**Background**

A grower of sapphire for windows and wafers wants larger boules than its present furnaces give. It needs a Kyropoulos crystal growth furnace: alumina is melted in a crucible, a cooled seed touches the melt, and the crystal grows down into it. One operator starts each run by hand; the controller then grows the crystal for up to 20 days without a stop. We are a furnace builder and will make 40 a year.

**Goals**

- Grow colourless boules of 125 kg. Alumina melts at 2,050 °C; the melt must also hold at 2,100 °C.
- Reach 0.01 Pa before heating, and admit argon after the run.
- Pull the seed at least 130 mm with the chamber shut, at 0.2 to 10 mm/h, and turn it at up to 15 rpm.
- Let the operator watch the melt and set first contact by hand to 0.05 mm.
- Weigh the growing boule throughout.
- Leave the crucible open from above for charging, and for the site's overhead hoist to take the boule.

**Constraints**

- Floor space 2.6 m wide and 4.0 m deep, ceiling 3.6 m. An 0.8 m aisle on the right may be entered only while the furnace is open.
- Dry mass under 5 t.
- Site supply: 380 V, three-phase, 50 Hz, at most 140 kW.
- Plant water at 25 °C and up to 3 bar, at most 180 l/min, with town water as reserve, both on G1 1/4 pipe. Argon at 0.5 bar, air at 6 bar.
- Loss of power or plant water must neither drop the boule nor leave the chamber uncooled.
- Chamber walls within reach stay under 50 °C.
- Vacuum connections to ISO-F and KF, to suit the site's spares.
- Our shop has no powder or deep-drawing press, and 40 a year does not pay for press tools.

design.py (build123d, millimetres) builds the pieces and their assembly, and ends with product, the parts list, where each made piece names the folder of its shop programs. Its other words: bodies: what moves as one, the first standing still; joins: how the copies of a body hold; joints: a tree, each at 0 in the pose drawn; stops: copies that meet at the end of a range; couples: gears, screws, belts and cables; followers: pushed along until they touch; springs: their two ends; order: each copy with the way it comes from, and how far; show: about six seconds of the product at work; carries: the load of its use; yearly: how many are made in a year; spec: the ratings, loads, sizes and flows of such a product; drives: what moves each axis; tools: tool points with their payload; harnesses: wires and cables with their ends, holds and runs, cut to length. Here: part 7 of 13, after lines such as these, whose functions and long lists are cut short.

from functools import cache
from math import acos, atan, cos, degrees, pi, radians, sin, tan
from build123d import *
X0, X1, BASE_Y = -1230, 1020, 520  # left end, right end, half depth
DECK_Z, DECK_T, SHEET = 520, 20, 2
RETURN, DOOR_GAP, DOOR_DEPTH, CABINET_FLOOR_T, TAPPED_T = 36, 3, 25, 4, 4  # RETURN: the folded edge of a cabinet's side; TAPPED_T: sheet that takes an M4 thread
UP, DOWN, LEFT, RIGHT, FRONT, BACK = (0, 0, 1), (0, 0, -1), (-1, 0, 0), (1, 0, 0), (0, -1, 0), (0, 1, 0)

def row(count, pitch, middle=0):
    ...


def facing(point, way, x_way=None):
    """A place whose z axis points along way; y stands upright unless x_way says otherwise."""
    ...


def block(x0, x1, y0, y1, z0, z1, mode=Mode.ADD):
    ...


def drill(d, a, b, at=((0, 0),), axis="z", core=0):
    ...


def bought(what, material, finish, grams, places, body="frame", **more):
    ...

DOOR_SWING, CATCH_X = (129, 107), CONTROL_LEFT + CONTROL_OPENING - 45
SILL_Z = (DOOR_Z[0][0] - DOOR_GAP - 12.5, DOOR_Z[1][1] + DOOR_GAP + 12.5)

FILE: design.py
@bought("magnetic push catch 40 N", "ABS", "black plastic", 25, [facing((CATCH_X, DOOR_DEPTH - BASE_Y, z), BACK, way) for z, way in zip(SILL_Z, (LEFT, RIGHT))])
def make_door_catch():
    with BuildPart() as catch:
        block(-22, 22, -7, 38, 0, 4)
        block(-15, 15, 22, 38, SHEET - DOOR_DEPTH, 0)
        drill(4.5, 0, 4, [(u, 0) for u in row(2, 30)])
    return catch.part
